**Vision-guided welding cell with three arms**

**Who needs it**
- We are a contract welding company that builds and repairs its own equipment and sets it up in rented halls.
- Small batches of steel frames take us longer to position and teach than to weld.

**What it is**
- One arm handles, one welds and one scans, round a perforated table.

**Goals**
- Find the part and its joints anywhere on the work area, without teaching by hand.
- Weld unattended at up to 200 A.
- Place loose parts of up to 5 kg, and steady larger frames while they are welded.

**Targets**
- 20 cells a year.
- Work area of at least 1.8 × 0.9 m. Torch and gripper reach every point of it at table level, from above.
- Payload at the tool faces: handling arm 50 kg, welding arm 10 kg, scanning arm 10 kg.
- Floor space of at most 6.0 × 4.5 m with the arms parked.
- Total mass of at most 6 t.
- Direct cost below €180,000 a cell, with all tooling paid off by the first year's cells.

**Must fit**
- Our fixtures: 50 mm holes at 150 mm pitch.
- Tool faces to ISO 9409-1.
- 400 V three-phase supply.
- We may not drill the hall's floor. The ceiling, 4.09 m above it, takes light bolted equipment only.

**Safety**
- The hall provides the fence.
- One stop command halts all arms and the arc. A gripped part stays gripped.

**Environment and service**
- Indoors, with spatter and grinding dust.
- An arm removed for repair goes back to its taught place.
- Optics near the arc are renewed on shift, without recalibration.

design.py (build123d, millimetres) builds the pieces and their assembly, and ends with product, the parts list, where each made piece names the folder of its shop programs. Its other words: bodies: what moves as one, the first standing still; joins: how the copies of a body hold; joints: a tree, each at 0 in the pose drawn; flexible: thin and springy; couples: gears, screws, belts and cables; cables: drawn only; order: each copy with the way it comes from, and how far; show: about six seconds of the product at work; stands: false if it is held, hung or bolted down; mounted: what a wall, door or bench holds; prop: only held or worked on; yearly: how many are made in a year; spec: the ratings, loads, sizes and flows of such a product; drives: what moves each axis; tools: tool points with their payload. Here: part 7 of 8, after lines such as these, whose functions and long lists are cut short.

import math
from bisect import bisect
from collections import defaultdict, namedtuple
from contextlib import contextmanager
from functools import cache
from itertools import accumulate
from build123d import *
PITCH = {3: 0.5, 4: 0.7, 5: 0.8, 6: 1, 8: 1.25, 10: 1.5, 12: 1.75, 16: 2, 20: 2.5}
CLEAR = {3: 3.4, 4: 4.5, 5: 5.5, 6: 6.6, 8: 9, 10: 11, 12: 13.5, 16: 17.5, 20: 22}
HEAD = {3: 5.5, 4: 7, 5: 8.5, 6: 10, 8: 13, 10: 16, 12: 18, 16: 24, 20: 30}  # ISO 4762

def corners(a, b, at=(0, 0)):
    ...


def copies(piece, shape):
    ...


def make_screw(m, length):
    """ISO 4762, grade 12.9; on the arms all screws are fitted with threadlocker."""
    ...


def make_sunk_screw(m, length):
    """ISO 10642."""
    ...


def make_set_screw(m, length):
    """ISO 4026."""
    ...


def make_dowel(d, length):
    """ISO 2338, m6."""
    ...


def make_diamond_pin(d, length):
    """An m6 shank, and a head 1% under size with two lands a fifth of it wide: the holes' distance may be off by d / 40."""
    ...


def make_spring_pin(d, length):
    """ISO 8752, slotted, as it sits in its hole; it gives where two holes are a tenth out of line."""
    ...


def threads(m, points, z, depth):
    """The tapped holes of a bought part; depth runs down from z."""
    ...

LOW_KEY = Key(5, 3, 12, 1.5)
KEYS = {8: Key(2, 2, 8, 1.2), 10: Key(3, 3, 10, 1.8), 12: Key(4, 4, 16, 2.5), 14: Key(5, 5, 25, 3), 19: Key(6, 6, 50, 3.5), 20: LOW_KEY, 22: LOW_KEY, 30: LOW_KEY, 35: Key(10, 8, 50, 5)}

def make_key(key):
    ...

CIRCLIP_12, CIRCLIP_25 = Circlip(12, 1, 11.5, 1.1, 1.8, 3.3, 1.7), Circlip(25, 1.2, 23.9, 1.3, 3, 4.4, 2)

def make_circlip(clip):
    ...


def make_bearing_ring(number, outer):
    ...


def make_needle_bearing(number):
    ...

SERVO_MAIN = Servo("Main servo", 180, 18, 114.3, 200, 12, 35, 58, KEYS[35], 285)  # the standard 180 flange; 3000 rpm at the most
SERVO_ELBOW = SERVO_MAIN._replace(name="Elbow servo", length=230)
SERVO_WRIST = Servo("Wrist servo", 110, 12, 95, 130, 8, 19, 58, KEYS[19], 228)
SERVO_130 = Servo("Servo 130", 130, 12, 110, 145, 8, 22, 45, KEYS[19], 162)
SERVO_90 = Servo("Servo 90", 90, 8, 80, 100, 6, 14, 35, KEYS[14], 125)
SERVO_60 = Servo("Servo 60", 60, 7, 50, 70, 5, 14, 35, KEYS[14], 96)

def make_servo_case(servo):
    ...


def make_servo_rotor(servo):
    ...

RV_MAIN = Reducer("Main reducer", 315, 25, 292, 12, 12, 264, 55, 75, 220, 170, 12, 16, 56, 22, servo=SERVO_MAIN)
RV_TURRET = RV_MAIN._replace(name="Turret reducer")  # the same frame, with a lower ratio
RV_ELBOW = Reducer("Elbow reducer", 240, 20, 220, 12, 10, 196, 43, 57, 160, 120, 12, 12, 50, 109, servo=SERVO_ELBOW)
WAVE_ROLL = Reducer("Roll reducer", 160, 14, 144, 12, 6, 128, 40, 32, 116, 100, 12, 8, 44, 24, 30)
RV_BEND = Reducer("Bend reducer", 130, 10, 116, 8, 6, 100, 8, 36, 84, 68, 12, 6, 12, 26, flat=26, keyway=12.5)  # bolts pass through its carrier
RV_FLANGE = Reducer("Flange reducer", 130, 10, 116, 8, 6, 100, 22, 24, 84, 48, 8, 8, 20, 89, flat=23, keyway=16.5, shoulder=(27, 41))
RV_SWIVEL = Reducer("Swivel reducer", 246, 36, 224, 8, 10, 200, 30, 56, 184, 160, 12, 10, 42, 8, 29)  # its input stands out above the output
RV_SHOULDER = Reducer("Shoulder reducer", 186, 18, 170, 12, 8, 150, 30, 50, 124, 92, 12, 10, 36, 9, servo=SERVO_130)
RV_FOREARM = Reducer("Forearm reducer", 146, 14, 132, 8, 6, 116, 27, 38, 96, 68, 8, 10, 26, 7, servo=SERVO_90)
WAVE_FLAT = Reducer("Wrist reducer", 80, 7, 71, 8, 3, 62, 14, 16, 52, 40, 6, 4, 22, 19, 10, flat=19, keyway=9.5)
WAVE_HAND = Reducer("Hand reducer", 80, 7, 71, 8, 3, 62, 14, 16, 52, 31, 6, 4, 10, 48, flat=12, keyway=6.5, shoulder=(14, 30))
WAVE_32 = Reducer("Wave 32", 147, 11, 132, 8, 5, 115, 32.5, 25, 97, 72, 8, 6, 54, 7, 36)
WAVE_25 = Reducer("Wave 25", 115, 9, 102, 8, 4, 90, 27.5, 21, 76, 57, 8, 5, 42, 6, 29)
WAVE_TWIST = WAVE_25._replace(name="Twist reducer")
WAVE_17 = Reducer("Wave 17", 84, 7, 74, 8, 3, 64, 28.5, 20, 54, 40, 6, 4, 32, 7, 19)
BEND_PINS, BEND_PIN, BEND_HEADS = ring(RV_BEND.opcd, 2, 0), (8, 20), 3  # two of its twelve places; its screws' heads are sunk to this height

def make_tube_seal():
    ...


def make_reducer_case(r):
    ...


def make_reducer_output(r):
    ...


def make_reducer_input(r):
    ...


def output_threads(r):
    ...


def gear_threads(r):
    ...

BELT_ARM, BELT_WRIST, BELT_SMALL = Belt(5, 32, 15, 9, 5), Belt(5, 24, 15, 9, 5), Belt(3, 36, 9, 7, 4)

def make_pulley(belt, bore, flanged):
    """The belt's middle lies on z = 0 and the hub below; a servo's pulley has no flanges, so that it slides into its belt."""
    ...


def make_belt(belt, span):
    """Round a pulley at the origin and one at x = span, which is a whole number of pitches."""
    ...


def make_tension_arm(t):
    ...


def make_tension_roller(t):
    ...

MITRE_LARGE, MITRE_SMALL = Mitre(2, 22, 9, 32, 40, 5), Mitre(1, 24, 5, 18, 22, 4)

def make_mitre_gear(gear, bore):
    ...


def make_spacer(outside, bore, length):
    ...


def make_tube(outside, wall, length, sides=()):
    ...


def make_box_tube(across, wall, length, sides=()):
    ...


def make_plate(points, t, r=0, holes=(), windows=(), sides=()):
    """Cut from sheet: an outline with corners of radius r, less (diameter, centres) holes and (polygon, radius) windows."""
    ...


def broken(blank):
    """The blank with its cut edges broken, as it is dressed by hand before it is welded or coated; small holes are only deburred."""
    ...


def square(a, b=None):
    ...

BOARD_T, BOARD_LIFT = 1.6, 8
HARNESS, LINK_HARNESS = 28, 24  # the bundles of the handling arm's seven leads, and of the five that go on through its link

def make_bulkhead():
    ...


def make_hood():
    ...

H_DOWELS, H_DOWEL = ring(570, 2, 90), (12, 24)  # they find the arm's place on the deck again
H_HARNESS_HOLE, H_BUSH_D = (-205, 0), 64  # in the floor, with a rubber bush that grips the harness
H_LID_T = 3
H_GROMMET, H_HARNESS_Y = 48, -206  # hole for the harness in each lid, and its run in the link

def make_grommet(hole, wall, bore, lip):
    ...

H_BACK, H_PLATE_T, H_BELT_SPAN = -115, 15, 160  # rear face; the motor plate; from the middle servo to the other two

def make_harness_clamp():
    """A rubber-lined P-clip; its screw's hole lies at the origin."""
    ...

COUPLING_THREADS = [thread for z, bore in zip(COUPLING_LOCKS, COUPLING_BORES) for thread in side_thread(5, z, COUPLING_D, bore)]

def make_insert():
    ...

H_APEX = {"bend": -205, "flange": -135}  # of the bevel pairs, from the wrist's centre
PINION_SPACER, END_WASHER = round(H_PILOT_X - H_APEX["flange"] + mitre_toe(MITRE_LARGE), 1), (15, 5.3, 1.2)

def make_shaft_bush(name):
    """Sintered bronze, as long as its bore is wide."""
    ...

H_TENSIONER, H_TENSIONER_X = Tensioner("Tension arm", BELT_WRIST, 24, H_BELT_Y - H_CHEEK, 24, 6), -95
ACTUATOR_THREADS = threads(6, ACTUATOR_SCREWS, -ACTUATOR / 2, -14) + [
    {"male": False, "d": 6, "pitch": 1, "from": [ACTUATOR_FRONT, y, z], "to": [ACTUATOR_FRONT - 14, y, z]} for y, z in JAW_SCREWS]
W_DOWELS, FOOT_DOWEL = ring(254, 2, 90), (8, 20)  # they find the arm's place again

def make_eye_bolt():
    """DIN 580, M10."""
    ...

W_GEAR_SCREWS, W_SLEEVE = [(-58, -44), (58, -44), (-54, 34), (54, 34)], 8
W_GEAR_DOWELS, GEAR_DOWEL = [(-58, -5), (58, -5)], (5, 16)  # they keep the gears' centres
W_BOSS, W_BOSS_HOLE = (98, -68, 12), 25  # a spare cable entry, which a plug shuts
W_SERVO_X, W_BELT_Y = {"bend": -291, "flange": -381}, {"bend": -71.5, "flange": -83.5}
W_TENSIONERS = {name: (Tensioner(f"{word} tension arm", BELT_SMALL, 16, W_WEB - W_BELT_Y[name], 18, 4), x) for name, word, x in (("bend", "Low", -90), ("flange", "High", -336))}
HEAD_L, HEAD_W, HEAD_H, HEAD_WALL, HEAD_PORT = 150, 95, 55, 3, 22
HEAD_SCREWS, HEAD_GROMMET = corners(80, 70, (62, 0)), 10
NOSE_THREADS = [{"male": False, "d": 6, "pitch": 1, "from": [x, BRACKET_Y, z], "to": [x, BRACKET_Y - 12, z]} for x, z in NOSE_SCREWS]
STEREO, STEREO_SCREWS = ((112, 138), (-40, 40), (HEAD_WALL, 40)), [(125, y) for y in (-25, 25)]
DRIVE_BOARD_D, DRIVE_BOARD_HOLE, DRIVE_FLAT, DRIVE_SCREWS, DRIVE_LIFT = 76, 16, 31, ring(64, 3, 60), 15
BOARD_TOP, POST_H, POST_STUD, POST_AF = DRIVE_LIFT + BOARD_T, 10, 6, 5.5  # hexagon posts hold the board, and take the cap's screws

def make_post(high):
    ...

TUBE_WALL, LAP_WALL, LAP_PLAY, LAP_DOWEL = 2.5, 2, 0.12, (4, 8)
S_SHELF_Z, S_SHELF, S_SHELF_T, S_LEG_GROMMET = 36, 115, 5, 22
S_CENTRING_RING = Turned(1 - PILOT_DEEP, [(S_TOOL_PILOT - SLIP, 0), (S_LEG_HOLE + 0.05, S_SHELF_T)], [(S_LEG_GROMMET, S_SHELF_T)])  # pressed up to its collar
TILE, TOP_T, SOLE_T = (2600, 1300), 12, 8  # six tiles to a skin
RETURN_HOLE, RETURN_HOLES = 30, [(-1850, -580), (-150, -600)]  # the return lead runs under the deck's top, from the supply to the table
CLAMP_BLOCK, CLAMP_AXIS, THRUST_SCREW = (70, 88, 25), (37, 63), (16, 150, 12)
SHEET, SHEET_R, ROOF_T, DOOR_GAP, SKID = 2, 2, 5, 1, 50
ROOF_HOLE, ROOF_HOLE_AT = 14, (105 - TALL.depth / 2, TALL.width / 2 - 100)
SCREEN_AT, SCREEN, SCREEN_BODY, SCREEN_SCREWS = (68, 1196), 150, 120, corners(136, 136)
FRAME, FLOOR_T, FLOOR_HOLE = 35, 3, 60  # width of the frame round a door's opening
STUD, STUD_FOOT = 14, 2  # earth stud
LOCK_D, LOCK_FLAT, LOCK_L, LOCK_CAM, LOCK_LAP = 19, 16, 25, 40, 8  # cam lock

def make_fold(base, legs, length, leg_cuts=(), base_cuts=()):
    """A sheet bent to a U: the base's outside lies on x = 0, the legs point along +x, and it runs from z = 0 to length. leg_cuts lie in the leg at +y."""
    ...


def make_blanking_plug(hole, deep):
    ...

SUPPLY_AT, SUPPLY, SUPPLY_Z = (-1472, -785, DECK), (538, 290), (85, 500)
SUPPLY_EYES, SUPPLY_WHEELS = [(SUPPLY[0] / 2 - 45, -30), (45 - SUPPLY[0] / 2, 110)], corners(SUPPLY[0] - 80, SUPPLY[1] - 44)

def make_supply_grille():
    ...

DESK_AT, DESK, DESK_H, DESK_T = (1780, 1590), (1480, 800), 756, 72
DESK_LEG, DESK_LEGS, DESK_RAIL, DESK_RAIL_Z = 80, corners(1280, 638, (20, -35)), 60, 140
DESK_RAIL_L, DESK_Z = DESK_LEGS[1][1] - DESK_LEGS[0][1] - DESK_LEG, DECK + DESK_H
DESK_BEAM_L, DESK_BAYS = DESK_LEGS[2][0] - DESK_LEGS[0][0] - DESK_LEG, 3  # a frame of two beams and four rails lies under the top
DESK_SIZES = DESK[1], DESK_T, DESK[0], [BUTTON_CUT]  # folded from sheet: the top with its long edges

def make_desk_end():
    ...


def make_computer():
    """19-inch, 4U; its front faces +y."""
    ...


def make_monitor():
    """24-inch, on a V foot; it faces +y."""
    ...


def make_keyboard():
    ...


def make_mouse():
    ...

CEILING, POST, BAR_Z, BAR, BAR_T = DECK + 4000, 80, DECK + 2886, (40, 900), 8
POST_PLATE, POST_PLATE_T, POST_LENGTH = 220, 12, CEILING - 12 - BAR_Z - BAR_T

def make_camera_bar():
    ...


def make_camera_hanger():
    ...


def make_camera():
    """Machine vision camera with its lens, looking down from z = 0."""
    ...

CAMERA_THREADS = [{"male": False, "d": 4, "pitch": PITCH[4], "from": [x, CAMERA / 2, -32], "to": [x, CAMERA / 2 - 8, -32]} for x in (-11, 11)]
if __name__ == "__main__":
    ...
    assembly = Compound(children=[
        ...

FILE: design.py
        *copies("Supply grille", make_supply_grille()),  # Supply grille
        *copies("Desk top", broken(make_fold(*DESK_SIZES))),  # Desk top
        *copies("Desk end", broken(make_desk_end())),  # Desk end
        *copies("Desk leg", make_box_tube(DESK_LEG, 2, DESK_H - SHEET)),  # Desk leg
        *copies("Desk rail", make_box_tube(DESK_RAIL, 2, DESK_RAIL_L)),  # Desk rail
        *copies("Desk beam", make_box_tube(DESK_RAIL, 2, DESK_BEAM_L)),  # Desk beam
        *copies("Computer", make_computer()),  # Computer
        *copies("Monitor", make_monitor()),  # Monitor

        *copies("Keyboard", make_keyboard()),  # Keyboard
        *copies("Mouse", make_mouse()),  # Mouse
        *copies("Post plate", broken(make_plate(square(POST_PLATE), POST_PLATE_T, 10, [(CLEAR[12], corners(170, 170)), (30, [(0, 0)])]))),  # Post plate
        *copies("Post", make_box_tube(POST, 3, POST_LENGTH)),  # Post
        *copies("Camera bar", broken(make_camera_bar())),  # Camera bar
        *copies("Camera hanger", broken(make_camera_hanger())),  # Camera hanger
        *copies("Camera", make_camera()),  # Camera
        *copies("Main servo", make_servo_case(SERVO_MAIN)),  # Main servo
        *copies("Main servo rotor", make_servo_rotor(SERVO_MAIN)),  # Main servo rotor
        *copies("Elbow servo", make_servo_case(SERVO_ELBOW)),  # Elbow servo
        *copies("Elbow servo rotor", make_servo_rotor(SERVO_ELBOW)),  # Elbow servo rotor
        *copies("Wrist servo", make_servo_case(SERVO_WRIST)),  # Wrist servo
        *copies("Wrist servo rotor", make_servo_rotor(SERVO_WRIST)),  # Wrist servo rotor
        *copies("Servo 130", make_servo_case(SERVO_130)),  # Servo 130
        *copies("Servo 130 rotor", make_servo_rotor(SERVO_130)),  # Servo 130 rotor
        *copies("Servo 90", make_servo_case(SERVO_90)),  # Servo 90
        *copies("Servo 90 rotor", make_servo_rotor(SERVO_90)),  # Servo 90 rotor
        *copies("Servo 60", make_servo_case(SERVO_60)),  # Servo 60
        *copies("Servo 60 rotor", make_servo_rotor(SERVO_60)),  # Servo 60 rotor
        *copies("Main reducer case", make_reducer_case(RV_MAIN)),  # Main reducer case
        *copies("Main reducer output", make_reducer_output(RV_MAIN)),  # Main reducer output
        *copies("Main reducer input", make_reducer_input(RV_MAIN)),  # Main reducer input
        *copies("Turret reducer case", make_reducer_case(RV_TURRET)),  # Turret reducer case
        *copies("Turret reducer output", make_reducer_output(RV_TURRET)),  # Turret reducer output
        *copies("Turret reducer input", make_reducer_input(RV_TURRET)),  # Turret reducer input
        *copies("Elbow reducer case", make_reducer_case(RV_ELBOW)),  # Elbow reducer case
        *copies("Elbow reducer output", make_reducer_output(RV_ELBOW)),  # Elbow reducer output
        *copies("Elbow reducer input", make_reducer_input(RV_ELBOW)),  # Elbow reducer input
        *copies("Roll reducer case", make_reducer_case(WAVE_ROLL)),  # Roll reducer case
        *copies("Roll reducer output", make_reducer_output(WAVE_ROLL)),  # Roll reducer output
        *copies("Roll reducer input", make_reducer_input(WAVE_ROLL)),  # Roll reducer input
        *copies("Bend reducer case", make_reducer_case(RV_BEND)),  # Bend reducer case
        *copies("Bend reducer output", make_reducer_output(RV_BEND)),  # Bend reducer output
        *copies("Bend reducer input", make_reducer_input(RV_BEND)),  # Bend reducer input
        *copies("Flange reducer case", make_reducer_case(RV_FLANGE)),  # Flange reducer case
        *copies("Flange reducer output", make_reducer_output(RV_FLANGE)),  # Flange reducer output
        *copies("Flange reducer input", make_reducer_input(RV_FLANGE)),  # Flange reducer input
        *copies("Swivel reducer case", make_reducer_case(RV_SWIVEL)),  # Swivel reducer case
        *copies("Swivel reducer output", make_reducer_output(RV_SWIVEL)),  # Swivel reducer output
        *copies("Swivel reducer input", make_reducer_input(RV_SWIVEL)),  # Swivel reducer input
        *copies("Shoulder reducer case", make_reducer_case(RV_SHOULDER)),  # Shoulder reducer case
        *copies("Shoulder reducer output", make_reducer_output(RV_SHOULDER)),  # Shoulder reducer output
        *copies("Shoulder reducer input", make_reducer_input(RV_SHOULDER)),  # Shoulder reducer input
        *copies("Forearm reducer case", make_reducer_case(RV_FOREARM)),  # Forearm reducer case
        *copies("Forearm reducer output", make_reducer_output(RV_FOREARM)),  # Forearm reducer output
        *copies("Forearm reducer input", make_reducer_input(RV_FOREARM)),  # Forearm reducer input
        *copies("Wrist reducer case", make_reducer_case(WAVE_FLAT)),  # Wrist reducer case
        *copies("Wrist reducer output", make_reducer_output(WAVE_FLAT)),  # Wrist reducer output
        *copies("Wrist reducer input", make_reducer_input(WAVE_FLAT)),  # Wrist reducer input
        *copies("Hand reducer case", make_reducer_case(WAVE_HAND)),  # Hand reducer case
        *copies("Hand reducer output", make_reducer_output(WAVE_HAND)),  # Hand reducer output
        *copies("Hand reducer input", make_reducer_input(WAVE_HAND)),  # Hand reducer input
        *copies("Wave 32 case", make_reducer_case(WAVE_32)),  # Wave 32 case
        *copies("Wave 32 output", make_reducer_output(WAVE_32)),  # Wave 32 output
        *copies("Wave 32 input", make_reducer_input(WAVE_32)),  # Wave 32 input
        *copies("Wave 25 case", make_reducer_case(WAVE_25)),  # Wave 25 case
        *copies("Wave 25 output", make_reducer_output(WAVE_25)),  # Wave 25 output
        *copies("Wave 25 input", make_reducer_input(WAVE_25)),  # Wave 25 input
        *copies("Twist reducer case", make_reducer_case(WAVE_TWIST)),  # Twist reducer case
        *copies("Twist reducer output", make_reducer_output(WAVE_TWIST)),  # Twist reducer output
        *copies("Twist reducer input", make_reducer_input(WAVE_TWIST)),  # Twist reducer input
        *copies("Wave 17 case", make_reducer_case(WAVE_17)),  # Wave 17 case
        *copies("Wave 17 output", make_reducer_output(WAVE_17)),  # Wave 17 output
        *copies("Wave 17 input", make_reducer_input(WAVE_17)),  # Wave 17 input
        *copies("Bearing 688 inner", make_bearing_ring("688", False)),  # Bearing 688 inner
        *copies("Bearing 688 outer", make_bearing_ring("688", True)),  # Bearing 688 outer
        *copies("Bearing 6000 inner", make_bearing_ring("6000", False)),  # Bearing 6000 inner
        *copies("Bearing 6000 outer", make_bearing_ring("6000", True)),  # Bearing 6000 outer
        *copies("Bearing 6001 inner", make_bearing_ring("6001", False)),  # Bearing 6001 inner
        *copies("Bearing 6001 outer", make_bearing_ring("6001", True)),  # Bearing 6001 outer
        *copies("Bearing 6204 inner", make_bearing_ring("6204", False)),  # Bearing 6204 inner
        *copies("Bearing 6204 outer", make_bearing_ring("6204", True)),  # Bearing 6204 outer
        *copies("Bearing 6804 inner", make_bearing_ring("6804", False)),  # Bearing 6804 inner
        *copies("Bearing 6804 outer", make_bearing_ring("6804", True)),  # Bearing 6804 outer
        *copies("Bearing 6806 inner", make_bearing_ring("6806", False)),  # Bearing 6806 inner
        *copies("Bearing 6806 outer", make_bearing_ring("6806", True)),  # Bearing 6806 outer
        *copies("Bearing 6810 inner", make_bearing_ring("6810", False)),  # Bearing 6810 inner
        *copies("Bearing 6810 outer", make_bearing_ring("6810", True)),  # Bearing 6810 outer
        *copies("Bearing 6901 inner", make_bearing_ring("6901", False)),  # Bearing 6901 inner
        *copies("Bearing 6901 outer", make_bearing_ring("6901", True)),  # Bearing 6901 outer
        *copies("Bearing 11008 inner", make_bearing_ring("11008", False)),  # Bearing 11008 inner
        *copies("Bearing 11008 outer", make_bearing_ring("11008", True)),  # Bearing 11008 outer
        *copies("Needle bearing HK2010", make_needle_bearing("HK2010")),  # Needle bearing HK2010
        *copies("Needle bearing HK1210", make_needle_bearing("HK1210")),  # Needle bearing HK1210
        *copies("Roll pulley", make_pulley(BELT_ARM, 30, True)),  # Roll pulley
        *copies("Bend pulley", make_pulley(BELT_ARM, 20, True)),  # Bend pulley
        *copies("Wrist servo pulley", make_pulley(BELT_ARM, 19, False)),  # Wrist servo pulley
        *copies("Wrist pulley", make_pulley(BELT_WRIST, 12, True)),  # Wrist pulley
        *copies("Wrist plain pulley", make_pulley(BELT_WRIST, 12, False)),  # Wrist plain pulley
        *copies("Small pulley 22", make_pulley(BELT_SMALL, 22, True)),  # Small pulley 22
        *copies("Small pulley 8", make_pulley(BELT_SMALL, 8, True)),  # Small pulley 8
        *copies("Small servo pulley", make_pulley(BELT_SMALL, 14, False)),  # Small servo pulley
        *copies("Arm belt", make_belt(BELT_ARM, H_BELT_SPAN)),  # Arm belt
        *copies("Bend belt", make_belt(BELT_WRIST, -H_APEX["bend"])),  # Bend belt
        *copies("Flange belt", make_belt(BELT_WRIST, -H_APEX["flange"])),  # Flange belt
        *copies("Small bend belt", make_belt(BELT_SMALL, -W_SERVO_X["bend"])),  # Small bend belt
        *copies("Small flange belt", make_belt(BELT_SMALL, -W_SERVO_X["flange"])),  # Small flange belt
        *copies("Mitre gear 20", make_mitre_gear(MITRE_LARGE, 20)),  # Mitre gear 20
        *copies("Mitre gear 12", make_mitre_gear(MITRE_LARGE, 12)),  # Mitre gear 12
        *copies("Mitre gear 10", make_mitre_gear(MITRE_SMALL, 10)),  # Mitre gear 10
        *copies("Mitre gear 8", make_mitre_gear(MITRE_SMALL, 8)),  # Mitre gear 8
        *copies("Key 2x2x8", make_key(KEYS[8])),  # Key 2x2x8
        *copies("Key 3x3x10", make_key(KEYS[10])),  # Key 3x3x10
        *copies("Key 4x4x16", make_key(KEYS[12])),  # Key 4x4x16
        *copies("Key 5x3x12", make_key(LOW_KEY)),  # Key 5x3x12
        *copies("Gear spacer 8x7", make_spacer(10, 8.1, 7)),  # Gear spacer 8x7
        *copies("Gear spacer 10x10", make_spacer(14, 10.1, 10)),  # Gear spacer 10x10
        *copies("Gear spacer 12x2", make_spacer(17, 12.1, 2)),  # Gear spacer 12x2
        *copies("Gear spacer 20x26", make_spacer(23, 20.1, 26)),  # Gear spacer 20x26
        *copies("Gear spacer 20x4", make_spacer(28, 20.1, 4)),  # Gear spacer 20x4
        *copies("Pinion spacer", make_spacer(15, 12.1, PINION_SPACER)),  # Pinion spacer
        *copies("End washer", make_spacer(*END_WASHER)),  # End washer
        *copies("Circlip 12", make_circlip(CIRCLIP_12)),  # Circlip 12
        *copies("Bulkhead", make_bulkhead()),  # Bulkhead
        *copies("Hood", make_hood()),  # Hood
        *copies("Grommet", make_grommet(H_GROMMET, H_LID_T, 40, 3)),  # Grommet
        *copies("Leg grommet", make_grommet(S_LEG_GROMMET, S_SHELF_T - S_CENTRING_RING.start, 16, 1.5)),  # Leg grommet
        *copies("Head grommet", make_grommet(HEAD_GROMMET, HEAD_WALL, 6, 1.2)),  # Head grommet
        *copies("Deck grommet", make_grommet(RETURN_HOLE, TOP_T, 24, 1.5)),  # Deck grommet
        *copies("Floor grommet", make_grommet(FLOOR_HOLE, FLOOR_T, 52, 3)),  # Floor grommet
        *copies("Harness bush", make_spacer(H_BUSH_D + 1, HARNESS, 18)),  # Harness bush
        *copies("Harness clamp", make_harness_clamp()),  # Harness clamp
        *copies("Hole plug", make_tube(7.5, 0, 6)),  # Hole plug
        *copies("Roof plug", make_blanking_plug(ROOF_HOLE, ROOF_T)),  # Roof plug
        *copies("Casing plug", make_blanking_plug(W_BOSS_HOLE, 8)),  # Casing plug
        *copies("Tube seal", make_tube_seal()),  # Tube seal
        *copies("Insert", make_insert()),  # Insert
        *copies("Shaft bush 20", make_shaft_bush("roll")),  # Shaft bush 20
        *copies("Shaft bush 12", make_shaft_bush("bend")),  # Shaft bush 12
        *copies("Tension arm", make_tension_arm(H_TENSIONER)),  # Tension arm
        *copies("Tension roller 24", make_tension_roller(H_TENSIONER)),  # Tension roller 24
        *copies("Low tension arm", make_tension_arm(W_TENSIONERS["bend"][0])),  # Low tension arm
        *copies("Tension roller 16", make_tension_roller(W_TENSIONERS["bend"][0])),  # Tension roller 16
        *copies("High tension arm", make_tension_arm(W_TENSIONERS["flange"][0])),  # High tension arm
        *copies("Eye bolt", make_eye_bolt()),  # Eye bolt
        *copies("Spacer 8", make_spacer(6, 3.2, BOARD_LIFT)),  # Spacer 8
        *copies("Sleeve", make_spacer(HEAD[6], CLEAR[6], W_SLEEVE)),  # Sleeve
        *copies("Post M3x15", make_post(DRIVE_LIFT)),  # Post M3x15
        *copies("Post M3x10", make_post(POST_H)),  # Post M3x10
        *copies("Screw M3x6", make_screw(3, 6)),  # Screw M3x6
        *copies("Screw M3x8", make_screw(3, 8)),  # Screw M3x8
        *copies("Screw M3x12", make_screw(3, 12)),  # Screw M3x12
        *copies("Screw M3x14", make_screw(3, 14)),  # Screw M3x14
        *copies("Screw M3x16", make_screw(3, 16)),  # Screw M3x16
        *copies("Screw M3x20", make_screw(3, 20)),  # Screw M3x20
        *copies("Screw M4x8", make_screw(4, 8)),  # Screw M4x8
        *copies("Screw M4x10", make_screw(4, 10)),  # Screw M4x10
        *copies("Screw M4x12", make_screw(4, 12)),  # Screw M4x12
        *copies("Screw M4x16", make_screw(4, 16)),  # Screw M4x16
        *copies("Screw M4x20", make_screw(4, 20)),  # Screw M4x20
        *copies("Screw M4x25", make_screw(4, 25)),  # Screw M4x25
        *copies("Screw M5x12", make_screw(5, 12)),  # Screw M5x12
        *copies("Screw M5x14", make_screw(5, 14)),  # Screw M5x14
        *copies("Screw M5x16", make_screw(5, 16)),  # Screw M5x16
        *copies("Screw M5x20", make_screw(5, 20)),  # Screw M5x20
        *copies("Screw M5x55", make_screw(5, 55)),  # Screw M5x55
        *copies("Screw M6x12", make_screw(6, 12)),  # Screw M6x12
        *copies("Screw M6x14", make_screw(6, 14)),  # Screw M6x14
        *copies("Screw M6x16", make_screw(6, 16)),  # Screw M6x16
        *copies("Screw M6x20", make_screw(6, 20)),  # Screw M6x20
        *copies("Screw M6x25", make_screw(6, 25)),  # Screw M6x25
        *copies("Screw M6x35", make_screw(6, 35)),  # Screw M6x35
        *copies("Screw M6x45", make_screw(6, 45)),  # Screw M6x45
        *copies("Screw M8x14", make_screw(8, 14)),  # Screw M8x14
        *copies("Screw M8x25", make_screw(8, 25)),  # Screw M8x25
        *copies("Screw M8x30", make_screw(8, 30)),  # Screw M8x30
        *copies("Screw M8x35", make_screw(8, 35)),  # Screw M8x35
        *copies("Screw M8x85", make_screw(8, 85)),  # Screw M8x85
        *copies("Screw M10x16", make_screw(10, 16)),  # Screw M10x16
        *copies("Screw M10x30", make_screw(10, 30)),  # Screw M10x30
        *copies("Screw M10x35", make_screw(10, 35)),  # Screw M10x35
        *copies("Screw M10x50", make_screw(10, 50)),  # Screw M10x50
        *copies("Screw M12x35", make_screw(12, 35)),  # Screw M12x35
        *copies("Screw M12x45", make_screw(12, 45)),  # Screw M12x45
        *copies("Screw M16x40", make_screw(16, 40)),  # Screw M16x40
        *copies("Screw M16x50", make_screw(16, 50)),  # Screw M16x50
        *copies("Screw M20x60", make_screw(20, 60)),  # Screw M20x60
        *copies("Set screw M4x5", make_set_screw(4, 5)),  # Set screw M4x5
        *copies("Set screw M5x5", make_set_screw(5, 5)),  # Set screw M5x5
        *copies("Set screw M8x12", make_set_screw(8, 12)),  # Set screw M8x12
        *copies("Sunk screw M3x8", make_sunk_screw(3, 8)),  # Sunk screw M3x8
        *copies("Sunk screw M4x12", make_sunk_screw(4, 12)),  # Sunk screw M4x12
        *copies("Sunk screw M5x14", make_sunk_screw(5, 14)),  # Sunk screw M5x14
        *copies("Sunk screw M5x20", make_sunk_screw(5, 20)),  # Sunk screw M5x20
        *copies("Sunk screw M6x16", make_sunk_screw(6, 16)),  # Sunk screw M6x16
        *copies("Sunk screw M8x30", make_sunk_screw(8, 30)),  # Sunk screw M8x30
        *copies("Sunk screw M12x45", make_sunk_screw(12, 45)),  # Sunk screw M12x45
        *copies("Dowel 4x8", make_dowel(*LAP_DOWEL)),  # Dowel 4x8
        *copies("Dowel 5x16", make_dowel(5, 16)),  # Dowel 5x16
        *copies("Dowel 8x16", make_dowel(8, 16)),  # Dowel 8x16
        *copies("Dowel 8x20", make_dowel(8, 20)),  # Dowel 8x20
        *copies("Dowel 12x24", make_dowel(12, 24)),  # Dowel 12x24
        *copies("Spring pin 8x20", make_spring_pin(*BEND_PIN)),  # Spring pin 8x20
        *copies("Diamond pin 5x16", make_diamond_pin(*GEAR_DOWEL)),  # Diamond pin 5x16
        *copies("Diamond pin 6x12", make_diamond_pin(6, 12)),  # Diamond pin 6x12
        *copies("Diamond pin 8x20", make_diamond_pin(*FOOT_DOWEL)),  # Diamond pin 8x20
        *copies("Diamond pin 12x24", make_diamond_pin(*H_DOWEL)),  # Diamond pin 12x24
    ])

product = {
    "name": "Three-arm vision-guided welding cell",
    "yearly": 20,
    "pieces": {
        "Handling base": {"folder": "handling_base", "material": "ductile iron", "finish": "#5c5c5a paint"},
        "Interface panel": {"folder": "interface_panel", "material": "aluminium 5052-H32", "finish": "#b9bdd6 paint"},
        "Handling turret": {"folder": "handling_turret", "material": "ductile iron", "finish": "#f2ee12 paint"},
        "Handling link": {"folder": "handling_link", "material": "ductile iron", "finish": "#f2ee12 paint"},
        "Shoulder lid": {"folder": "shoulder_lid", "material": "aluminium 5052-H32", "finish": "#f2ee12 paint"},
        "Elbow lid": {"folder": "elbow_lid", "material": "aluminium 5052-H32", "finish": "#f2ee12 paint"},
        "Handling forearm": {"folder": "handling_forearm", "material": "aluminium A356", "finish": "#f2ee12 paint"},
        "Motor plate": {"folder": "motor_plate", "material": "aluminium 6061-T6", "finish": "#f2ee12 paint"},
        "Stand-off": {"folder": "stand_off", "material": "aluminium 6061-T6", "finish": "#5c5c5a paint"},
        "Coupling": {"bought": "bellows coupling 40 x 50, 15 N m, bores 19 and 12 with keyways", "material": "aluminium hubs, stainless bellows", "finish": "aluminium", "grams": 110, "threads": COUPLING_THREADS},
        "Belt cover": {"folder": "belt_cover", "material": "PA12", "finish": "#f2ee12 paint"},
        "Roll shaft": {"folder": "roll_shaft", "material": "hardened shaft steel", "finish": "steel"},
        "Bend shaft": {"folder": "bend_shaft", "material": "hardened shaft steel", "finish": "steel"},
        "Flange shaft": {"folder": "flange_shaft", "material": "hardened shaft steel", "finish": "steel"},
        "Handling wrist": {"folder": "handling_wrist", "material": "aluminium A356", "finish": "#f2ee12 paint"},
        "Wrist cover": {"folder": "wrist_cover", "material": "PA12", "finish": "#f2ee12 paint"},
        "Cartridge": {"folder": "cartridge", "material": "steel C45", "finish": "blackened steel"},
        "Cross shaft": {"folder": "cross_shaft", "material": "alloy steel 42CrMo4", "finish": "steel"},
        "Swing frame": {"folder": "swing_frame", "material": "aluminium A356", "finish": "#5c5c5a paint"},
        "Handling flange": {"folder": "handling_flange", "material": "steel C45", "finish": "steel"},
        "Insulating plate": {"folder": "insulating_plate", "material": "bakelite", "finish": "#5a3c28 plastic"},
        "Insulating bush": {"bought": "insulating bolt sleeve M8 with collar, 11 x 14, glass epoxy", "material": "glass epoxy", "finish": "#b9c48a plastic", "grams": 2},
        "Gripper cradle": {"folder": "gripper_cradle", "material": "aluminium A356", "finish": "#14a0cc paint"},
        "Fixed jaw": {"folder": "fixed_jaw", "material": "structural steel S355", "finish": "#f7a418 paint"},
        "Fixed finger": {"folder": "fixed_finger", "material": "structural steel S355", "finish": "#f7a418 paint"},
        "Driven jaw": {"folder": "driven_jaw", "material": "structural steel S355", "finish": "#f7a418 paint"},
        "Driven finger": {"folder": "driven_finger", "material": "structural steel S355", "finish": "#f7a418 paint"},
        "Jaw tip": {"folder": "jaw_tip", "material": "steel C45", "finish": "steel"},
        "Gripper actuator": {"bought": "servo gear motor 400 W with brake, encoder and thermal protector, planetary 100 to 1, 100 N m", "material": "aluminium and steel", "finish": "#77777a paint", "grams": 4300, "threads": ACTUATOR_THREADS},
        "Gripper shaft": {"bought": "servo gear motor 400 W with brake, encoder and thermal protector, planetary 100 to 1, 100 N m", "material": "alloy steel", "finish": "steel", "grams": 420},
        "Welding base plate": {"folder": "welding_base_plate", "material": "mild steel S235", "finish": "#a9a9a5 paint"},
        "Welding base": {"folder": "welding_base", "material": "ductile iron", "finish": "#5c5c5a paint"},
        "Connector panel": {"folder": "connector_panel", "material": "aluminium 5052-H32", "finish": "#8e8e8c paint"},
        "Gear wheel": {"folder": "gear_wheel", "material": "alloy steel 42CrMo4", "finish": "steel"},
        "Pinion": {"folder": "pinion", "material": "alloy steel 42CrMo4", "finish": "steel"},
        "Welding turret": {"folder": "welding_turret", "material": "ductile iron", "finish": "#f2ee12 paint"},
        "Swivel tube": {"folder": "swivel_tube", "material": "stainless steel 304", "finish": "stainless steel"},
        "Chamber plug": {"folder": "chamber_plug", "material": "aluminium 5052-H32", "finish": "aluminium"},
        "Servo box": {"folder": "servo_box", "material": "PA12", "finish": "#f2ee12 paint"},
        "Welding lower arm": {"folder": "welding_lower_arm", "material": "aluminium A356", "finish": "#f2ee12 paint"},
        "Shoulder cap": {"folder": "shoulder_cap", "material": "PA12", "finish": "#f2ee12 paint"},
        "Elbow cap": {"folder": "elbow_cap", "material": "PA12", "finish": "#f2ee12 paint"},
        "Elbow casing": {"folder": "elbow_casing", "material": "aluminium A356", "finish": "#f2ee12 paint"},
        "Barrel cap": {"folder": "barrel_cap", "material": "PA12", "finish": "#f2ee12 paint"},
        "Gear plate": {"folder": "gear_plate", "material": "aluminium 6061-T6", "finish": "#f2ee12 paint"},
        "Twist tube": {"folder": "twist_tube", "material": "stainless steel 304", "finish": "stainless steel"},
        "Gear cover": {"folder": "gear_cover", "material": "PA12", "finish": "#f2ee12 paint"},
        "Forearm neck": {"folder": "forearm_neck", "material": "aluminium A356", "finish": "#f2ee12 paint"},
        "Outer race ring": {"folder": "outer_race_ring", "material": "steel C45", "finish": "blackened steel"},
        "Inner race ring": {"folder": "inner_race_ring", "material": "steel C45", "finish": "blackened steel"},
        "Forearm extension": {"folder": "forearm_extension", "material": "aluminium A356", "finish": "#f2ee12 paint"},
        "Welding wrist": {"folder": "welding_wrist", "material": "aluminium A356", "finish": "#f2ee12 paint"},
        "Wrist lid": {"folder": "wrist_lid", "material": "aluminium 5052-H32", "finish": "#f2ee12 paint"},
        "Rear belt case": {"folder": "rear_belt_case", "material": "PA12", "finish": "#f2ee12 paint"},
        "Front belt case": {"folder": "front_belt_case", "material": "PA12", "finish": "#f2ee12 paint"},
        "Welding hand": {"folder": "welding_hand", "material": "aluminium A356", "finish": "#f2ee12 paint"},
        "Hand cap": {"folder": "hand_cap", "material": "PA12", "finish": "#f2ee12 paint"},
        "Small cross shaft": {"folder": "small_cross_shaft", "material": "alloy steel 42CrMo4", "finish": "steel"},
        "Welding flange": {"folder": "welding_flange", "material": "steel C45", "finish": "blackened steel"},
        "Shock sensor": {"bought": "torch shock sensor for ISO 9409-1-63-4-M6, trips at 30 N, 24 V contact", "material": "aluminium", "finish": "#e4e2dc paint", "grams": 750, "threads": NOSE_THREADS},
        "Shock ring": {"bought": "torch shock sensor for ISO 9409-1-63-4-M6, trips at 30 N, 24 V contact", "material": "aluminium", "finish": "#3fae55 paint", "grams": 60},
        "Torch bracket": {"folder": "torch_bracket", "material": "aluminium 6061-T6", "finish": "aluminium"},
        "Torch": {"bought": "robot MIG torch, curved neck, air-cooled, 250 A", "material": "copper and brass, insulated", "finish": "#eceae4 paint", "grams": 900},
        "Head tray": {"folder": "head_tray", "material": "PA12", "finish": "#8e8e8c paint"},
        "Head hood": {"folder": "head_hood", "material": "PA12", "finish": "#14a0cc paint"},
        "Head window": {"bought": "band-pass filter glass 80 x 26 x 3", "material": "glass", "finish": "#303034 plastic", "grams": 16},
        "Head gasket": {"bought": "self-adhesive silicone foam strip 3 x 1.5, 0.5 m", "material": "foam", "finish": "black rubber"},
        "Cover glass": {"bought": "cover glass 80 x 26 x 1, borosilicate", "material": "glass", "finish": "clear", "grams": 5},
        "Glass frame": {"folder": "glass_frame", "material": "aluminium 5052-H32", "finish": "black anodised aluminium"},
        "Spatter shield": {"folder": "spatter_shield", "material": "copper", "finish": "copper"},
        "Air knife": {"bought": "miniature air knife, slit 72 x 0.3, push-in fitting for 4 mm tube", "material": "aluminium", "finish": "black anodised aluminium", "grams": 24},
        "Stereo module": {"bought": "stereo camera module with line laser, Gigabit Ethernet, PoE 6 W", "material": "aluminium", "finish": "black paint", "grams": 140, "threads": threads(3, STEREO_SCREWS, HEAD_WALL, -7)},
        "Wire feeder": {"bought": "robot wire feeder, four rolls, wire 0.8 to 1.2, 20 m a minute, 42 V 90 W", "material": "aluminium and steel", "finish": "#4a4a48 paint", "grams": 2800},
        "Hose guide": {"bought": "hose package guide, slit ring 34 on a bent arm", "material": "steel arm, polyamide ring", "finish": "black plastic", "grams": 140},
        "Conduit flange": {"bought": "flange fitting for corrugated conduit 32, two holes 54 apart", "material": "PA6", "finish": "#cfcfcf plastic", "grams": 18},
        "Pedestal sole": {"folder": "pedestal_sole", "material": "mild steel S235", "finish": "#3a3a3a paint"},
        "Pedestal column": {"folder": "pedestal_column", "material": "mild steel S235", "finish": "#3a3a3a paint"},
        "Pedestal gusset": {"folder": "pedestal_gusset", "material": "mild steel S235", "finish": "#3a3a3a paint"},
        "Pedestal top": {"folder": "pedestal_top", "material": "mild steel S235", "finish": "#3a3a3a paint"},
        "Round socket": {"bought": "hybrid flange socket M23, 48 V 30 A, bus and Gigabit Ethernet", "material": "brass", "finish": "nickel", "grams": 45},
        "Scanning foot": {"folder": "scanning_foot", "material": "aluminium 6061-T6", "finish": "#b4b6ba paint"},
        "Large housing": {"folder": "large_housing", "material": "aluminium A356", "finish": "#8e8e8c paint"},
        "Large rotor shaft": {"folder": "large_rotor_shaft", "material": "aluminium 7075-T6", "finish": "aluminium"},
        "Large hub": {"folder": "large_hub", "material": "aluminium 6061-T6", "finish": "#8e8e8c paint"},
        "Large cable tube": {"folder": "large_cable_tube", "material": "aluminium 6061-T6", "finish": "aluminium"},
        "Large cap": {"folder": "large_cap", "material": "PA12", "finish": "#f2ee12 paint"},
        "Medium housing": {"folder": "medium_housing", "material": "aluminium A356", "finish": "#8e8e8c paint"},
        "Medium rotor shaft": {"folder": "medium_rotor_shaft", "material": "aluminium 7075-T6", "finish": "aluminium"},
        "Medium hub": {"folder": "medium_hub", "material": "aluminium 6061-T6", "finish": "#8e8e8c paint"},
        "Medium cable tube": {"folder": "medium_cable_tube", "material": "aluminium 6061-T6", "finish": "aluminium"},
        "Medium cap": {"folder": "medium_cap", "material": "PA12", "finish": "#f2ee12 paint"},
        "Small housing": {"folder": "small_housing", "material": "aluminium A356", "finish": "#8e8e8c paint"},
        "Small rotor shaft": {"folder": "small_rotor_shaft", "material": "aluminium 7075-T6", "finish": "aluminium"},
        "Small hub": {"folder": "small_hub", "material": "aluminium 6061-T6", "finish": "#8e8e8c paint"},
        "Small cable tube": {"folder": "small_cable_tube", "material": "aluminium 6061-T6", "finish": "aluminium"},
        "Small cap": {"folder": "small_cap", "material": "PA12", "finish": "#f2ee12 paint"},
        "Scanning elbow": {"folder": "scanning_elbow", "material": "aluminium A356", "finish": "#8e8e8c paint"},
        "Scanning elbow cap": {"folder": "scanning_elbow_cap", "material": "PA12", "finish": "#f2ee12 paint"},
        "Shoulder collar": {"folder": "shoulder_collar", "material": "aluminium 6061-T6", "finish": "#f2ee12 paint"},
        "Upper collar": {"folder": "upper_collar", "material": "aluminium 6061-T6", "finish": "#f2ee12 paint"},
        "Elbow collar": {"folder": "elbow_collar", "material": "aluminium 6061-T6", "finish": "#f2ee12 paint"},
        "Wrist collar": {"folder": "wrist_collar", "material": "aluminium 6061-T6", "finish": "#f2ee12 paint"},
        "Upper tube": {"folder": "upper_tube", "material": "aluminium 6061-T6", "finish": "#f2ee12 paint"},
        "Fore tube": {"folder": "fore_tube", "material": "aluminium 6061-T6", "finish": "#f2ee12 paint"},
        "Scanning flange": {"folder": "scanning_flange", "material": "aluminium 6061-T6", "finish": "aluminium"},
        "Brake star": {"folder": "brake_star", "material": "stainless steel 304", "finish": "stainless steel"},
        "Clutch hub": {"folder": "clutch_hub", "material": "steel C45", "finish": "blackened steel"},
        "Pressure plate": {"folder": "pressure_plate", "material": "stainless spring steel 301", "finish": "stainless steel"},
        "Head leg": {"folder": "head_leg", "material": "mild steel S235", "finish": "#3a3a3a paint"},
        "Centring ring": {"folder": "centring_ring", "material": "steel C45", "finish": "blackened steel"},
        "Head shelf": {"folder": "head_shelf", "material": "mild steel S235", "finish": "#3a3a3a paint"},
        "Drive board": {"folder": "drive_board", "material": "FR4", "finish": "green"},
        "Measuring board": {"folder": "measuring_board", "material": "FR4", "finish": "green"},
        "Motor 85 stator": {"bought": "frameless torque motor 85 x 23, bore 51, 2.4 N m, 48 V", "material": "laminated silicon steel and copper", "finish": "copper", "grams": 460},
        "Motor 85 rotor": {"bought": "frameless torque motor 85 x 23, bore 51, 2.4 N m, 48 V", "material": "steel ring with neodymium magnets", "finish": "nickel", "grams": 191},
        "Motor 70 stator": {"bought": "frameless torque motor 70 x 18, bore 40, 1.25 N m, 48 V", "material": "laminated silicon steel and copper", "finish": "copper", "grams": 270},
        "Motor 70 rotor": {"bought": "frameless torque motor 70 x 18, bore 40, 1.25 N m, 48 V", "material": "steel ring with neodymium magnets", "finish": "nickel", "grams": 112},
        "Motor 50 stator": {"bought": "frameless torque motor 50 x 14, bore 26, 0.42 N m, 48 V", "material": "laminated silicon steel and copper", "finish": "copper", "grams": 112},
        "Motor 50 rotor": {"bought": "frameless torque motor 50 x 14, bore 26, 0.42 N m, 48 V", "material": "steel ring with neodymium magnets", "finish": "nickel", "grams": 49},
        "Brake solenoid": {"bought": "pin brake solenoid 48 V 2 W, spring-applied", "material": "steel and copper", "finish": "zinc steel", "grams": 16},
        "Friction washer": {"bought": "friction washer 36 x 25.2 x 1, sintered lining, friction 0.3", "material": "sintered bronze", "finish": "bronze"},
        "Large clutch spring": {"bought": "clutch disc spring 36 x 25.4 x 0.7, 1.65 high, 394 N at 1.2 high", "material": "spring steel", "finish": "blackened steel", "flexible": True},
        "Medium clutch spring": {"bought": "clutch disc spring 36 x 25.4 x 0.55, 1.4 high, 192 N at 1 high", "material": "spring steel", "finish": "blackened steel", "flexible": True},
        "Small clutch spring": {"bought": "clutch disc spring 36 x 25.4 x 0.4, 1.15 high, 80 N at 0.8 high", "material": "spring steel", "finish": "blackened steel", "flexible": True},
        "Circlip 25": {"bought": "shaft circlip DIN 471 25 x 1.2, groove 23.9 x 1.3", "material": "spring steel", "finish": "blackened steel", "flexible": True},
        "Shim": {"bought": "shim ring DIN 988 25 x 35 x 0.2", "material": "steel", "finish": "steel"},
        "Motor encoder ring": {"bought": "magnetic encoder ring 31 x 25 x 3, 10 pole pairs", "material": "bonded neodymium", "finish": "black", "grams": 6},
        "Output encoder ring": {"bought": "magnetic encoder ring 28 x 14 x 3, diametral, absolute", "material": "bonded neodymium", "finish": "black", "grams": 8},
        "Tube bush": {"bought": "flanged plain bush 14 x 16 x 3, dry-running polyamide", "material": "PA6", "finish": "#d8d2b0 plastic"},
        "Large joint seal": {"bought": "flat sealing ring 149 x 154 x 1, NBR with a PTFE face", "material": "rubber", "finish": "black rubber"},
        "Medium joint seal": {"bought": "flat sealing ring 117 x 120 x 1, NBR with a PTFE face", "material": "rubber", "finish": "black rubber"},
        "Small joint seal": {"bought": "flat sealing ring 86 x 91 x 1, NBR with a PTFE face", "material": "rubber", "finish": "black rubber"},
        "Deck sole": {"folder": "deck_sole", "material": "mild steel S235", "finish": "#5d5d5b paint"},
        "Joist": {"folder": "joist", "material": "mild steel S235", "finish": "#3a3a3a paint"},
        "Bearer": {"folder": "bearer", "material": "mild steel S235", "finish": "#3a3a3a paint"},
        "Short bearer": {"folder": "short_bearer", "material": "mild steel S235", "finish": "#3a3a3a paint"},
        "Handling pad": {"folder": "handling_pad", "material": "mild steel S235", "finish": "#5d5d5b paint"},
        "Welding pad": {"folder": "welding_pad", "material": "mild steel S235", "finish": "#5d5d5b paint"},
        "Scanning pad": {"folder": "scanning_pad", "material": "mild steel S235", "finish": "#5d5d5b paint"},
        "Deck tile": {"folder": "deck_tile", "material": "mild steel S235", "finish": "#5d5d5b paint"},
        "Left deck tile": {"folder": "left_deck_tile", "material": "mild steel S235", "finish": "#5d5d5b paint"},
        "Right deck tile": {"folder": "right_deck_tile", "material": "mild steel S235", "finish": "#5d5d5b paint"},
        "Front deck tile": {"folder": "front_deck_tile", "material": "mild steel S235", "finish": "#5d5d5b paint"},
        "Rear deck tile": {"folder": "rear_deck_tile", "material": "mild steel S235", "finish": "#5d5d5b paint"},
        "Table top": {"folder": "table_top", "material": "structural steel S355", "finish": "steel"},
        "Table end": {"folder": "table_end", "material": "structural steel S355", "finish": "#cfcfca paint"},
        "Table side": {"folder": "table_side", "material": "structural steel S355", "finish": "#cfcfca paint"},
        "Table rib": {"folder": "table_rib", "material": "structural steel S355", "finish": "#cfcfca paint"},
        "Table leg": {"folder": "table_leg", "material": "structural steel S355", "finish": "#cfcfca paint"},
        "Stop": {"folder": "stop", "material": "mild steel S235", "finish": "#6c6c6a paint"},
        "Tall stop": {"folder": "tall_stop", "material": "mild steel S235", "finish": "#6c6c6a paint"},
        "Stop base": {"folder": "stop_base", "material": "mild steel S235", "finish": "#6c6c6a paint"},
        "Clamp block": {"folder": "clamp_block", "material": "mild steel S235", "finish": "#6c6c6a paint"},
        "Table bolt": {"folder": "table_bolt", "material": "steel C45", "finish": "blackened steel"},
        "Table nut": {"folder": "table_nut", "material": "structural steel S355", "finish": "blackened steel"},
        "Thrust screw": {"bought": "grub screw with thrust point DIN 6332 M16 x 150", "material": "steel", "finish": "blackened steel", "threads": [{"male": True, "d": 16, "pitch": PITCH[16], "from": [0, 0, 0], "to": [0, 0, -THRUST_SCREW[1]]}]},
        "Return lug": {"bought": "bare ring terminal 50 mm2, M10", "material": "copper, tinned", "finish": "tin", "grams": 16.5},
        "Work clamp": {"bought": "work clamp 300 A with a switched pot magnet", "material": "steel with a neodymium magnet and a copper pad", "finish": "copper", "grams": 380},
        "Earth lug": {"bought": "bare ring terminal 6 mm2, M6", "material": "copper, tinned", "finish": "tin", "grams": 2.3},
        "Earth stud": {"bought": "weld-on earthing stud M6 x 12 with a foot of 24, copper plated", "material": "steel", "finish": "copper", "grams": 10, "threads": [{"male": True, "d": 6, "pitch": PITCH[6], "from": [0, 0, STUD_FOOT], "to": [0, 0, STUD]}]},
        "Nut M6": {"bought": "ISO4032 M6"},
        "Nut M10": {"bought": "ISO4032 M10"},
        "Washer": {"bought": "small plain washer ISO 7092, M10, 300 HV", "material": "steel", "finish": "zinc steel"},
        "Lock barrel": {"bought": "cam lock 19 x 25, cam 40, 2 keys, keyed alike", "material": "zinc die-cast", "finish": "chrome", "grams": 25, "threads": [{"male": True, "d": LOCK_D, "pitch": 1, "from": [0, 0, 0], "to": [0, 0, -LOCK_L]}]},
        "Lock plug": {"bought": "cam lock 19 x 25, cam 40, 2 keys, keyed alike", "material": "zinc die-cast, with a zinc steel cam", "finish": "zinc steel", "grams": 30},
        "Lock nut": {"bought": "cam lock 19 x 25, cam 40, 2 keys, keyed alike", "material": "zinc steel", "finish": "zinc steel", "grams": 3, "threads": [{"male": False, "d": LOCK_D, "pitch": 1, "from": [0, 0, -SHEET], "to": [0, 0, -SHEET - 3]}]},
        "Stop button body": {"bought": "emergency stop button 22 mm, 40 mm head, twist release, 2 NC", "material": "pa6", "finish": "black plastic", "grams": 14, "threads": [{"male": True, "d": 22, "pitch": 1.5, "from": [0, 0, -13], "to": [0, 0, -0.5]}]},
        "Stop button head": {"bought": "emergency stop button 22 mm, 40 mm head, twist release, 2 NC", "material": "pa6", "finish": "red plastic", "grams": 14},
        "Stop button nut": {"bought": "emergency stop button 22 mm, 40 mm head, twist release, 2 NC", "material": "pa6", "finish": "grey plastic", "grams": 4, "threads": [{"male": False, "d": 22, "pitch": 1.5, "from": [0, 0, -SHEET - 6], "to": [0, 0, -SHEET]}]},
        "Stop button contacts": {"bought": "emergency stop button 22 mm, 40 mm head, twist release, 2 NC", "material": "pa6", "finish": "grey plastic", "grams": 28},
        "Workpiece": {"bought": "customer's workpiece, tack-welded jack frame", "material": "mild steel S235", "finish": "blackened steel", "prop": True},
        "Work pivot": {"bought": "customer's workpiece, tack-welded jack frame", "material": "mild steel S235", "finish": "bright steel", "prop": True},
        "Low wrap": {"folder": "low_wrap", "material": "steel DC01", "finish": "#b3b3ad paint"},
        "Low floor": {"folder": "low_floor", "material": "mild steel S235", "finish": "#b3b3ad paint"},
        "Low frame": {"folder": "low_frame", "material": "mild steel S235", "finish": "#b3b3ad paint"},
        "Low roof": {"folder": "low_roof", "material": "mild steel S235", "finish": "#b3b3ad paint"},
        "Low skid": {"folder": "low_skid", "material": "mild steel S235", "finish": "#b3b3ad paint"},
        "Low door": {"folder": "low_door", "material": "steel DC01", "finish": "#f7a418 paint"},
        "Low door end": {"folder": "low_door_end", "material": "steel DC01", "finish": "#f7a418 paint"},
        "Low gasket": {"bought": "self-adhesive EPDM foam strip 10 x 1.5, 2.5 m", "material": "foam", "finish": "black rubber"},

        "Tall wrap": {"folder": "tall_wrap", "material": "steel DC01", "finish": "#b3b3ad paint"},
        "Tall floor": {"folder": "tall_floor", "material": "mild steel S235", "finish": "#b3b3ad paint"},
        "Tall frame": {"folder": "tall_frame", "material": "mild steel S235", "finish": "#b3b3ad paint"},
        "Tall roof": {"folder": "tall_roof", "material": "mild steel S235", "finish": "#b3b3ad paint"},
        "Tall skid": {"folder": "tall_skid", "material": "mild steel S235", "finish": "#4a4a48 paint"},
        "Tall door": {"folder": "tall_door", "material": "steel DC01", "finish": "#b3b3ad paint"},
        "Tall door end": {"folder": "tall_door_end", "material": "steel DC01", "finish": "#b3b3ad paint"},
        "Tall gasket": {"bought": "self-adhesive EPDM foam strip 10 x 1.5, 4.1 m", "material": "foam", "finish": "black rubber"},
        "Keeper": {"folder": "keeper", "material": "mild steel S235", "finish": "#b3b3ad paint"},
        "Filter mat": {"bought": "filter mat G3 in a frame of magnet strip 310 x 100 x 6", "material": "polyester fleece in a frame of magnet strip", "finish": "light grey plastic", "grams": 60},
        "Hinge leaf": {"bought": "weld-on cabinet hinge 50 x 43", "material": "mild steel S235", "finish": "#ececf0 paint", "grams": 30},
        "Hinge door leaf": {"bought": "weld-on cabinet hinge 50 x 43", "material": "mild steel S235", "finish": "#ececf0 paint", "grams": 30},
        "Touch panel": {"bought": "touch panel 6 inch, 24 V", "material": "glass and plastic", "finish": "black plastic", "grams": 400, "threads": threads(3, SCREEN_SCREWS, 0, -7)},
        "Supply case": {"bought": "MIG welding supply 350 A, 400 V, on castors", "material": "sheet steel", "finish": "#85857f paint", "grams": 62000},
        "Supply lid": {"bought": "MIG welding supply 350 A, 400 V, on castors", "material": "sheet steel", "finish": "#ee2a1c paint", "grams": 2500, "threads": threads(10, SUPPLY_EYES, SUPPLY_Z[1] + 20, 19)},
        "Supply grille": {"bought": "MIG welding supply 350 A, 400 V, on castors", "material": "sheet steel", "finish": "#eef0f8 paint", "grams": 300},
        "Desk top": {"folder": "desk_top", "material": "steel DC01", "finish": "#dadbd3 paint"},
        "Desk end": {"folder": "desk_end", "material": "steel DC01", "finish": "#dadbd3 paint"},
        "Desk leg": {"folder": "desk_leg", "material": "mild steel S235", "finish": "#cfcfc8 paint"},
        "Desk rail": {"folder": "desk_rail", "material": "mild steel S235", "finish": "#cfcfc8 paint"},
        "Desk beam": {"folder": "desk_beam", "material": "mild steel S235", "finish": "#cfcfc8 paint"},
        "Computer": {"bought": "industrial computer, 19 inch 4U", "material": "sheet steel", "finish": "#cbccc6 paint", "grams": 14000},
        "Monitor": {"bought": "monitor 24 inch with stand", "material": "ABS", "finish": "#d6d4dc plastic", "grams": 4800},
        "Keyboard": {"bought": "keyboard", "material": "ABS", "finish": "#c8c8d4 plastic", "grams": 600},
        "Mouse": {"bought": "mouse", "material": "ABS", "finish": "#d6d4dc plastic", "grams": 90},
        "Post plate": {"folder": "post_plate", "material": "mild steel S235", "finish": "#62625c paint"},
        "Post": {"folder": "post", "material": "mild steel S235", "finish": "#62625c paint"},
        "Camera bar": {"folder": "camera_bar", "material": "mild steel S235", "finish": "#4a4a46 paint"},
        "Camera hanger": {"folder": "camera_hanger", "material": "mild steel S235", "finish": "#4a4a46 paint"},
        "Camera": {"bought": "machine vision camera with 12 mm lens, PoE 4 W", "material": "aluminium", "finish": "#55554f paint", "grams": 260, "threads": CAMERA_THREADS},
        "Main servo": {"bought": "AC servo motor 180, 5.5 kW, 35 N m, 400 V, with brake and encoder", "material": "aluminium and laminated steel", "finish": "#58585a paint", "grams": 19440},
        "Main servo rotor": {"bought": "AC servo motor 180, 5.5 kW, 35 N m, 400 V, with brake and encoder", "material": "steel with magnets", "finish": "steel", "grams": 7560},
        "Elbow servo": {"bought": "AC servo motor 180, 3 kW, 19 N m, 400 V, with brake and encoder", "material": "aluminium and laminated steel", "finish": "#58585a paint", "grams": 13680},
        "Elbow servo rotor": {"bought": "AC servo motor 180, 3 kW, 19 N m, 400 V, with brake and encoder", "material": "steel with magnets", "finish": "steel", "grams": 5320},
        "Wrist servo": {"bought": "AC servo motor 110, 1.3 kW, 4.2 N m, 400 V, with brake and encoder", "material": "aluminium and laminated steel", "finish": "#58585a paint", "grams": 5040},
        "Wrist servo rotor": {"bought": "AC servo motor 110, 1.3 kW, 4.2 N m, 400 V, with brake and encoder", "material": "steel with magnets", "finish": "steel", "grams": 1960},
        "Servo 130": {"bought": "AC servo motor 130, 2 kW, 8.4 N m, 200 V, with brake and encoder", "material": "aluminium and laminated steel", "finish": "#58585a paint", "grams": 5904},
        "Servo 130 rotor": {"bought": "AC servo motor 130, 2 kW, 8.4 N m, 200 V, with brake and encoder", "material": "steel with magnets", "finish": "steel", "grams": 2296},
        "Servo 90": {"bought": "AC servo motor 90, 1 kW, 3.3 N m, 200 V, with brake and encoder", "material": "aluminium and laminated steel", "finish": "#58585a paint", "grams": 2448},
        "Servo 90 rotor": {"bought": "AC servo motor 90, 1 kW, 3.3 N m, 200 V, with brake and encoder", "material": "steel with magnets", "finish": "steel", "grams": 952},
        "Servo 60": {"bought": "AC servo motor 60, 400 W, 1.3 N m, 200 V, with brake and encoder", "material": "aluminium and laminated steel", "finish": "#58585a paint", "grams": 936},
        "Servo 60 rotor": {"bought": "AC servo motor 60, 400 W, 1.3 N m, 200 V, with brake and encoder", "material": "steel with magnets", "finish": "steel", "grams": 364},
        "Main reducer case": {"bought": "cycloidal reducer 315, 171 to 1, 4900 N m", "material": "alloy steel", "finish": "blackened steel", "grams": 18000},
        "Main reducer output": {"bought": "cycloidal reducer 315, 171 to 1, 4900 N m", "material": "bearing steel", "finish": "steel", "grams": 34000, "threads": output_threads(RV_MAIN)},
        "Main reducer input": {"bought": "cycloidal reducer 315, 171 to 1, 4900 N m", "material": "alloy steel", "finish": "steel", "grams": 2300},
        "Turret reducer case": {"bought": "cycloidal reducer 315, 129 to 1, 4900 N m", "material": "alloy steel", "finish": "blackened steel", "grams": 18000},
        "Turret reducer output": {"bought": "cycloidal reducer 315, 129 to 1, 4900 N m", "material": "bearing steel", "finish": "steel", "grams": 34000, "threads": output_threads(RV_TURRET)},
        "Turret reducer input": {"bought": "cycloidal reducer 315, 129 to 1, 4900 N m", "material": "alloy steel", "finish": "steel", "grams": 2300},
        "Elbow reducer case": {"bought": "cycloidal reducer 240, 141 to 1, 2200 N m", "material": "alloy steel", "finish": "blackened steel", "grams": 8300},
        "Elbow reducer output": {"bought": "cycloidal reducer 240, 141 to 1, 2200 N m", "material": "bearing steel", "finish": "steel", "grams": 13400, "threads": output_threads(RV_ELBOW)},
        "Elbow reducer input": {"bought": "cycloidal reducer 240, 141 to 1, 2200 N m", "material": "alloy steel", "finish": "steel", "grams": 2600},
        "Roll reducer case": {"bought": "strain wave reducer, hollow 160, 80 to 1, 220 N m", "material": "alloy steel", "finish": "blackened steel", "grams": 1700},
        "Roll reducer output": {"bought": "strain wave reducer, hollow 160, 80 to 1, 220 N m", "material": "bearing steel", "finish": "steel", "grams": 4600, "threads": output_threads(WAVE_ROLL)},
        "Roll reducer input": {"bought": "strain wave reducer, hollow 160, 80 to 1, 220 N m", "material": "alloy steel", "finish": "steel", "grams": 600},
        "Bend reducer case": {"bought": "cycloidal reducer 130, through-bolt, 81 to 1, 245 N m", "material": "alloy steel", "finish": "blackened steel", "grams": 980},
        "Bend reducer output": {"bought": "cycloidal reducer 130, through-bolt, 81 to 1, 245 N m", "material": "bearing steel", "finish": "steel", "grams": 1750},
        "Bend reducer input": {"bought": "cycloidal reducer 130, through-bolt, 81 to 1, 245 N m", "material": "alloy steel", "finish": "steel", "grams": 70},
        "Flange reducer case": {"bought": "cycloidal reducer 130, 57 to 1, 170 N m", "material": "alloy steel", "finish": "steel", "grams": 1000},
        "Flange reducer output": {"bought": "cycloidal reducer 130, 57 to 1, 170 N m", "material": "bearing steel", "finish": "steel", "grams": 1800, "threads": output_threads(RV_FLANGE)},
        "Flange reducer input": {"bought": "cycloidal reducer 130, 57 to 1, 170 N m", "material": "alloy steel", "finish": "steel", "grams": 330},
        "Swivel reducer case": {"bought": "cycloidal reducer, hollow 246, 121 to 1, 520 N m", "material": "alloy steel", "finish": "blackened steel", "grams": 6000},
        "Swivel reducer output": {"bought": "cycloidal reducer, hollow 246, 121 to 1, 520 N m", "material": "bearing steel", "finish": "steel", "grams": 14000, "threads": output_threads(RV_SWIVEL)},
        "Swivel reducer input": {"bought": "cycloidal reducer, hollow 246, 121 to 1, 520 N m", "material": "alloy steel", "finish": "steel", "grams": 600, "threads": gear_threads(RV_SWIVEL)},
        "Shoulder reducer case": {"bought": "cycloidal reducer 186, 121 to 1, 1000 N m", "material": "alloy steel", "finish": "blackened steel", "grams": 3900},
        "Shoulder reducer output": {"bought": "cycloidal reducer 186, 121 to 1, 1000 N m", "material": "bearing steel", "finish": "steel", "grams": 6700, "threads": output_threads(RV_SHOULDER)},
        "Shoulder reducer input": {"bought": "cycloidal reducer 186, 121 to 1, 1000 N m", "material": "alloy steel", "finish": "steel", "grams": 600},
        "Forearm reducer case": {"bought": "cycloidal reducer 146, 141 to 1, 410 N m", "material": "alloy steel", "finish": "blackened steel", "grams": 1950},
        "Forearm reducer output": {"bought": "cycloidal reducer 146, 141 to 1, 410 N m", "material": "bearing steel", "finish": "steel", "grams": 3300, "threads": output_threads(RV_FOREARM)},
        "Forearm reducer input": {"bought": "cycloidal reducer 146, 141 to 1, 410 N m", "material": "alloy steel", "finish": "steel", "grams": 280},
        "Wrist reducer case": {"bought": "strain wave reducer, flat hollow 80, 80 to 1, 22 N m", "material": "alloy steel", "finish": "blackened steel", "grams": 230},
        "Wrist reducer output": {"bought": "strain wave reducer, flat hollow 80, 80 to 1, 22 N m", "material": "bearing steel", "finish": "steel", "grams": 340, "threads": output_threads(WAVE_FLAT)},
        "Wrist reducer input": {"bought": "strain wave reducer, flat hollow 80, 80 to 1, 22 N m", "material": "alloy steel", "finish": "steel", "grams": 100},
        "Hand reducer case": {"bought": "strain wave reducer, flat 80, 50 to 1, 16 N m", "material": "alloy steel", "finish": "blackened steel", "grams": 230},
        "Hand reducer output": {"bought": "strain wave reducer, flat 80, 50 to 1, 16 N m", "material": "bearing steel", "finish": "steel", "grams": 400, "threads": output_threads(WAVE_HAND)},
        "Hand reducer input": {"bought": "strain wave reducer, flat 80, 50 to 1, 16 N m", "material": "alloy steel", "finish": "steel", "grams": 50},
        "Wave 32 case": {"bought": "strain wave reducer, hollow 147, 100 to 1, 137 N m", "material": "alloy steel", "finish": "steel", "grams": 1550},
        "Wave 32 output": {"bought": "strain wave reducer, hollow 147, 100 to 1, 137 N m", "material": "bearing steel", "finish": "steel", "grams": 2100, "threads": output_threads(WAVE_32)},
        "Wave 32 input": {"bought": "strain wave reducer, hollow 147, 100 to 1, 137 N m", "material": "alloy steel", "finish": "steel", "grams": 620},
        "Wave 25 case": {"bought": "strain wave reducer, hollow 115, 100 to 1, 67 N m", "material": "alloy steel", "finish": "steel", "grams": 740},
        "Wave 25 output": {"bought": "strain wave reducer, hollow 115, 100 to 1, 67 N m", "material": "bearing steel", "finish": "steel", "grams": 1030, "threads": output_threads(WAVE_25)},
        "Wave 25 input": {"bought": "strain wave reducer, hollow 115, 100 to 1, 67 N m", "material": "alloy steel", "finish": "steel", "grams": 280},
        "Twist reducer case": {"bought": "strain wave reducer, hollow 115, 50 to 1, 39 N m", "material": "alloy steel", "finish": "steel", "grams": 740},
        "Twist reducer output": {"bought": "strain wave reducer, hollow 115, 50 to 1, 39 N m", "material": "bearing steel", "finish": "steel", "grams": 1030, "threads": output_threads(WAVE_TWIST)},
        "Twist reducer input": {"bought": "strain wave reducer, hollow 115, 50 to 1, 39 N m", "material": "alloy steel", "finish": "steel", "grams": 280, "threads": gear_threads(WAVE_TWIST)},
        "Wave 17 case": {"bought": "strain wave reducer, hollow 84, 100 to 1, 24 N m", "material": "alloy steel", "finish": "steel", "grams": 350},
        "Wave 17 output": {"bought": "strain wave reducer, hollow 84, 100 to 1, 24 N m", "material": "bearing steel", "finish": "steel", "grams": 460, "threads": output_threads(WAVE_17)},
        "Wave 17 input": {"bought": "strain wave reducer, hollow 84, 100 to 1, 24 N m", "material": "alloy steel", "finish": "steel", "grams": 200},
        "Bearing 688 inner": {"bought": "BEARING 688"},
        "Bearing 688 outer": {"bought": "BEARING 688"},
        "Bearing 6000 inner": {"bought": "BEARING 6000"},
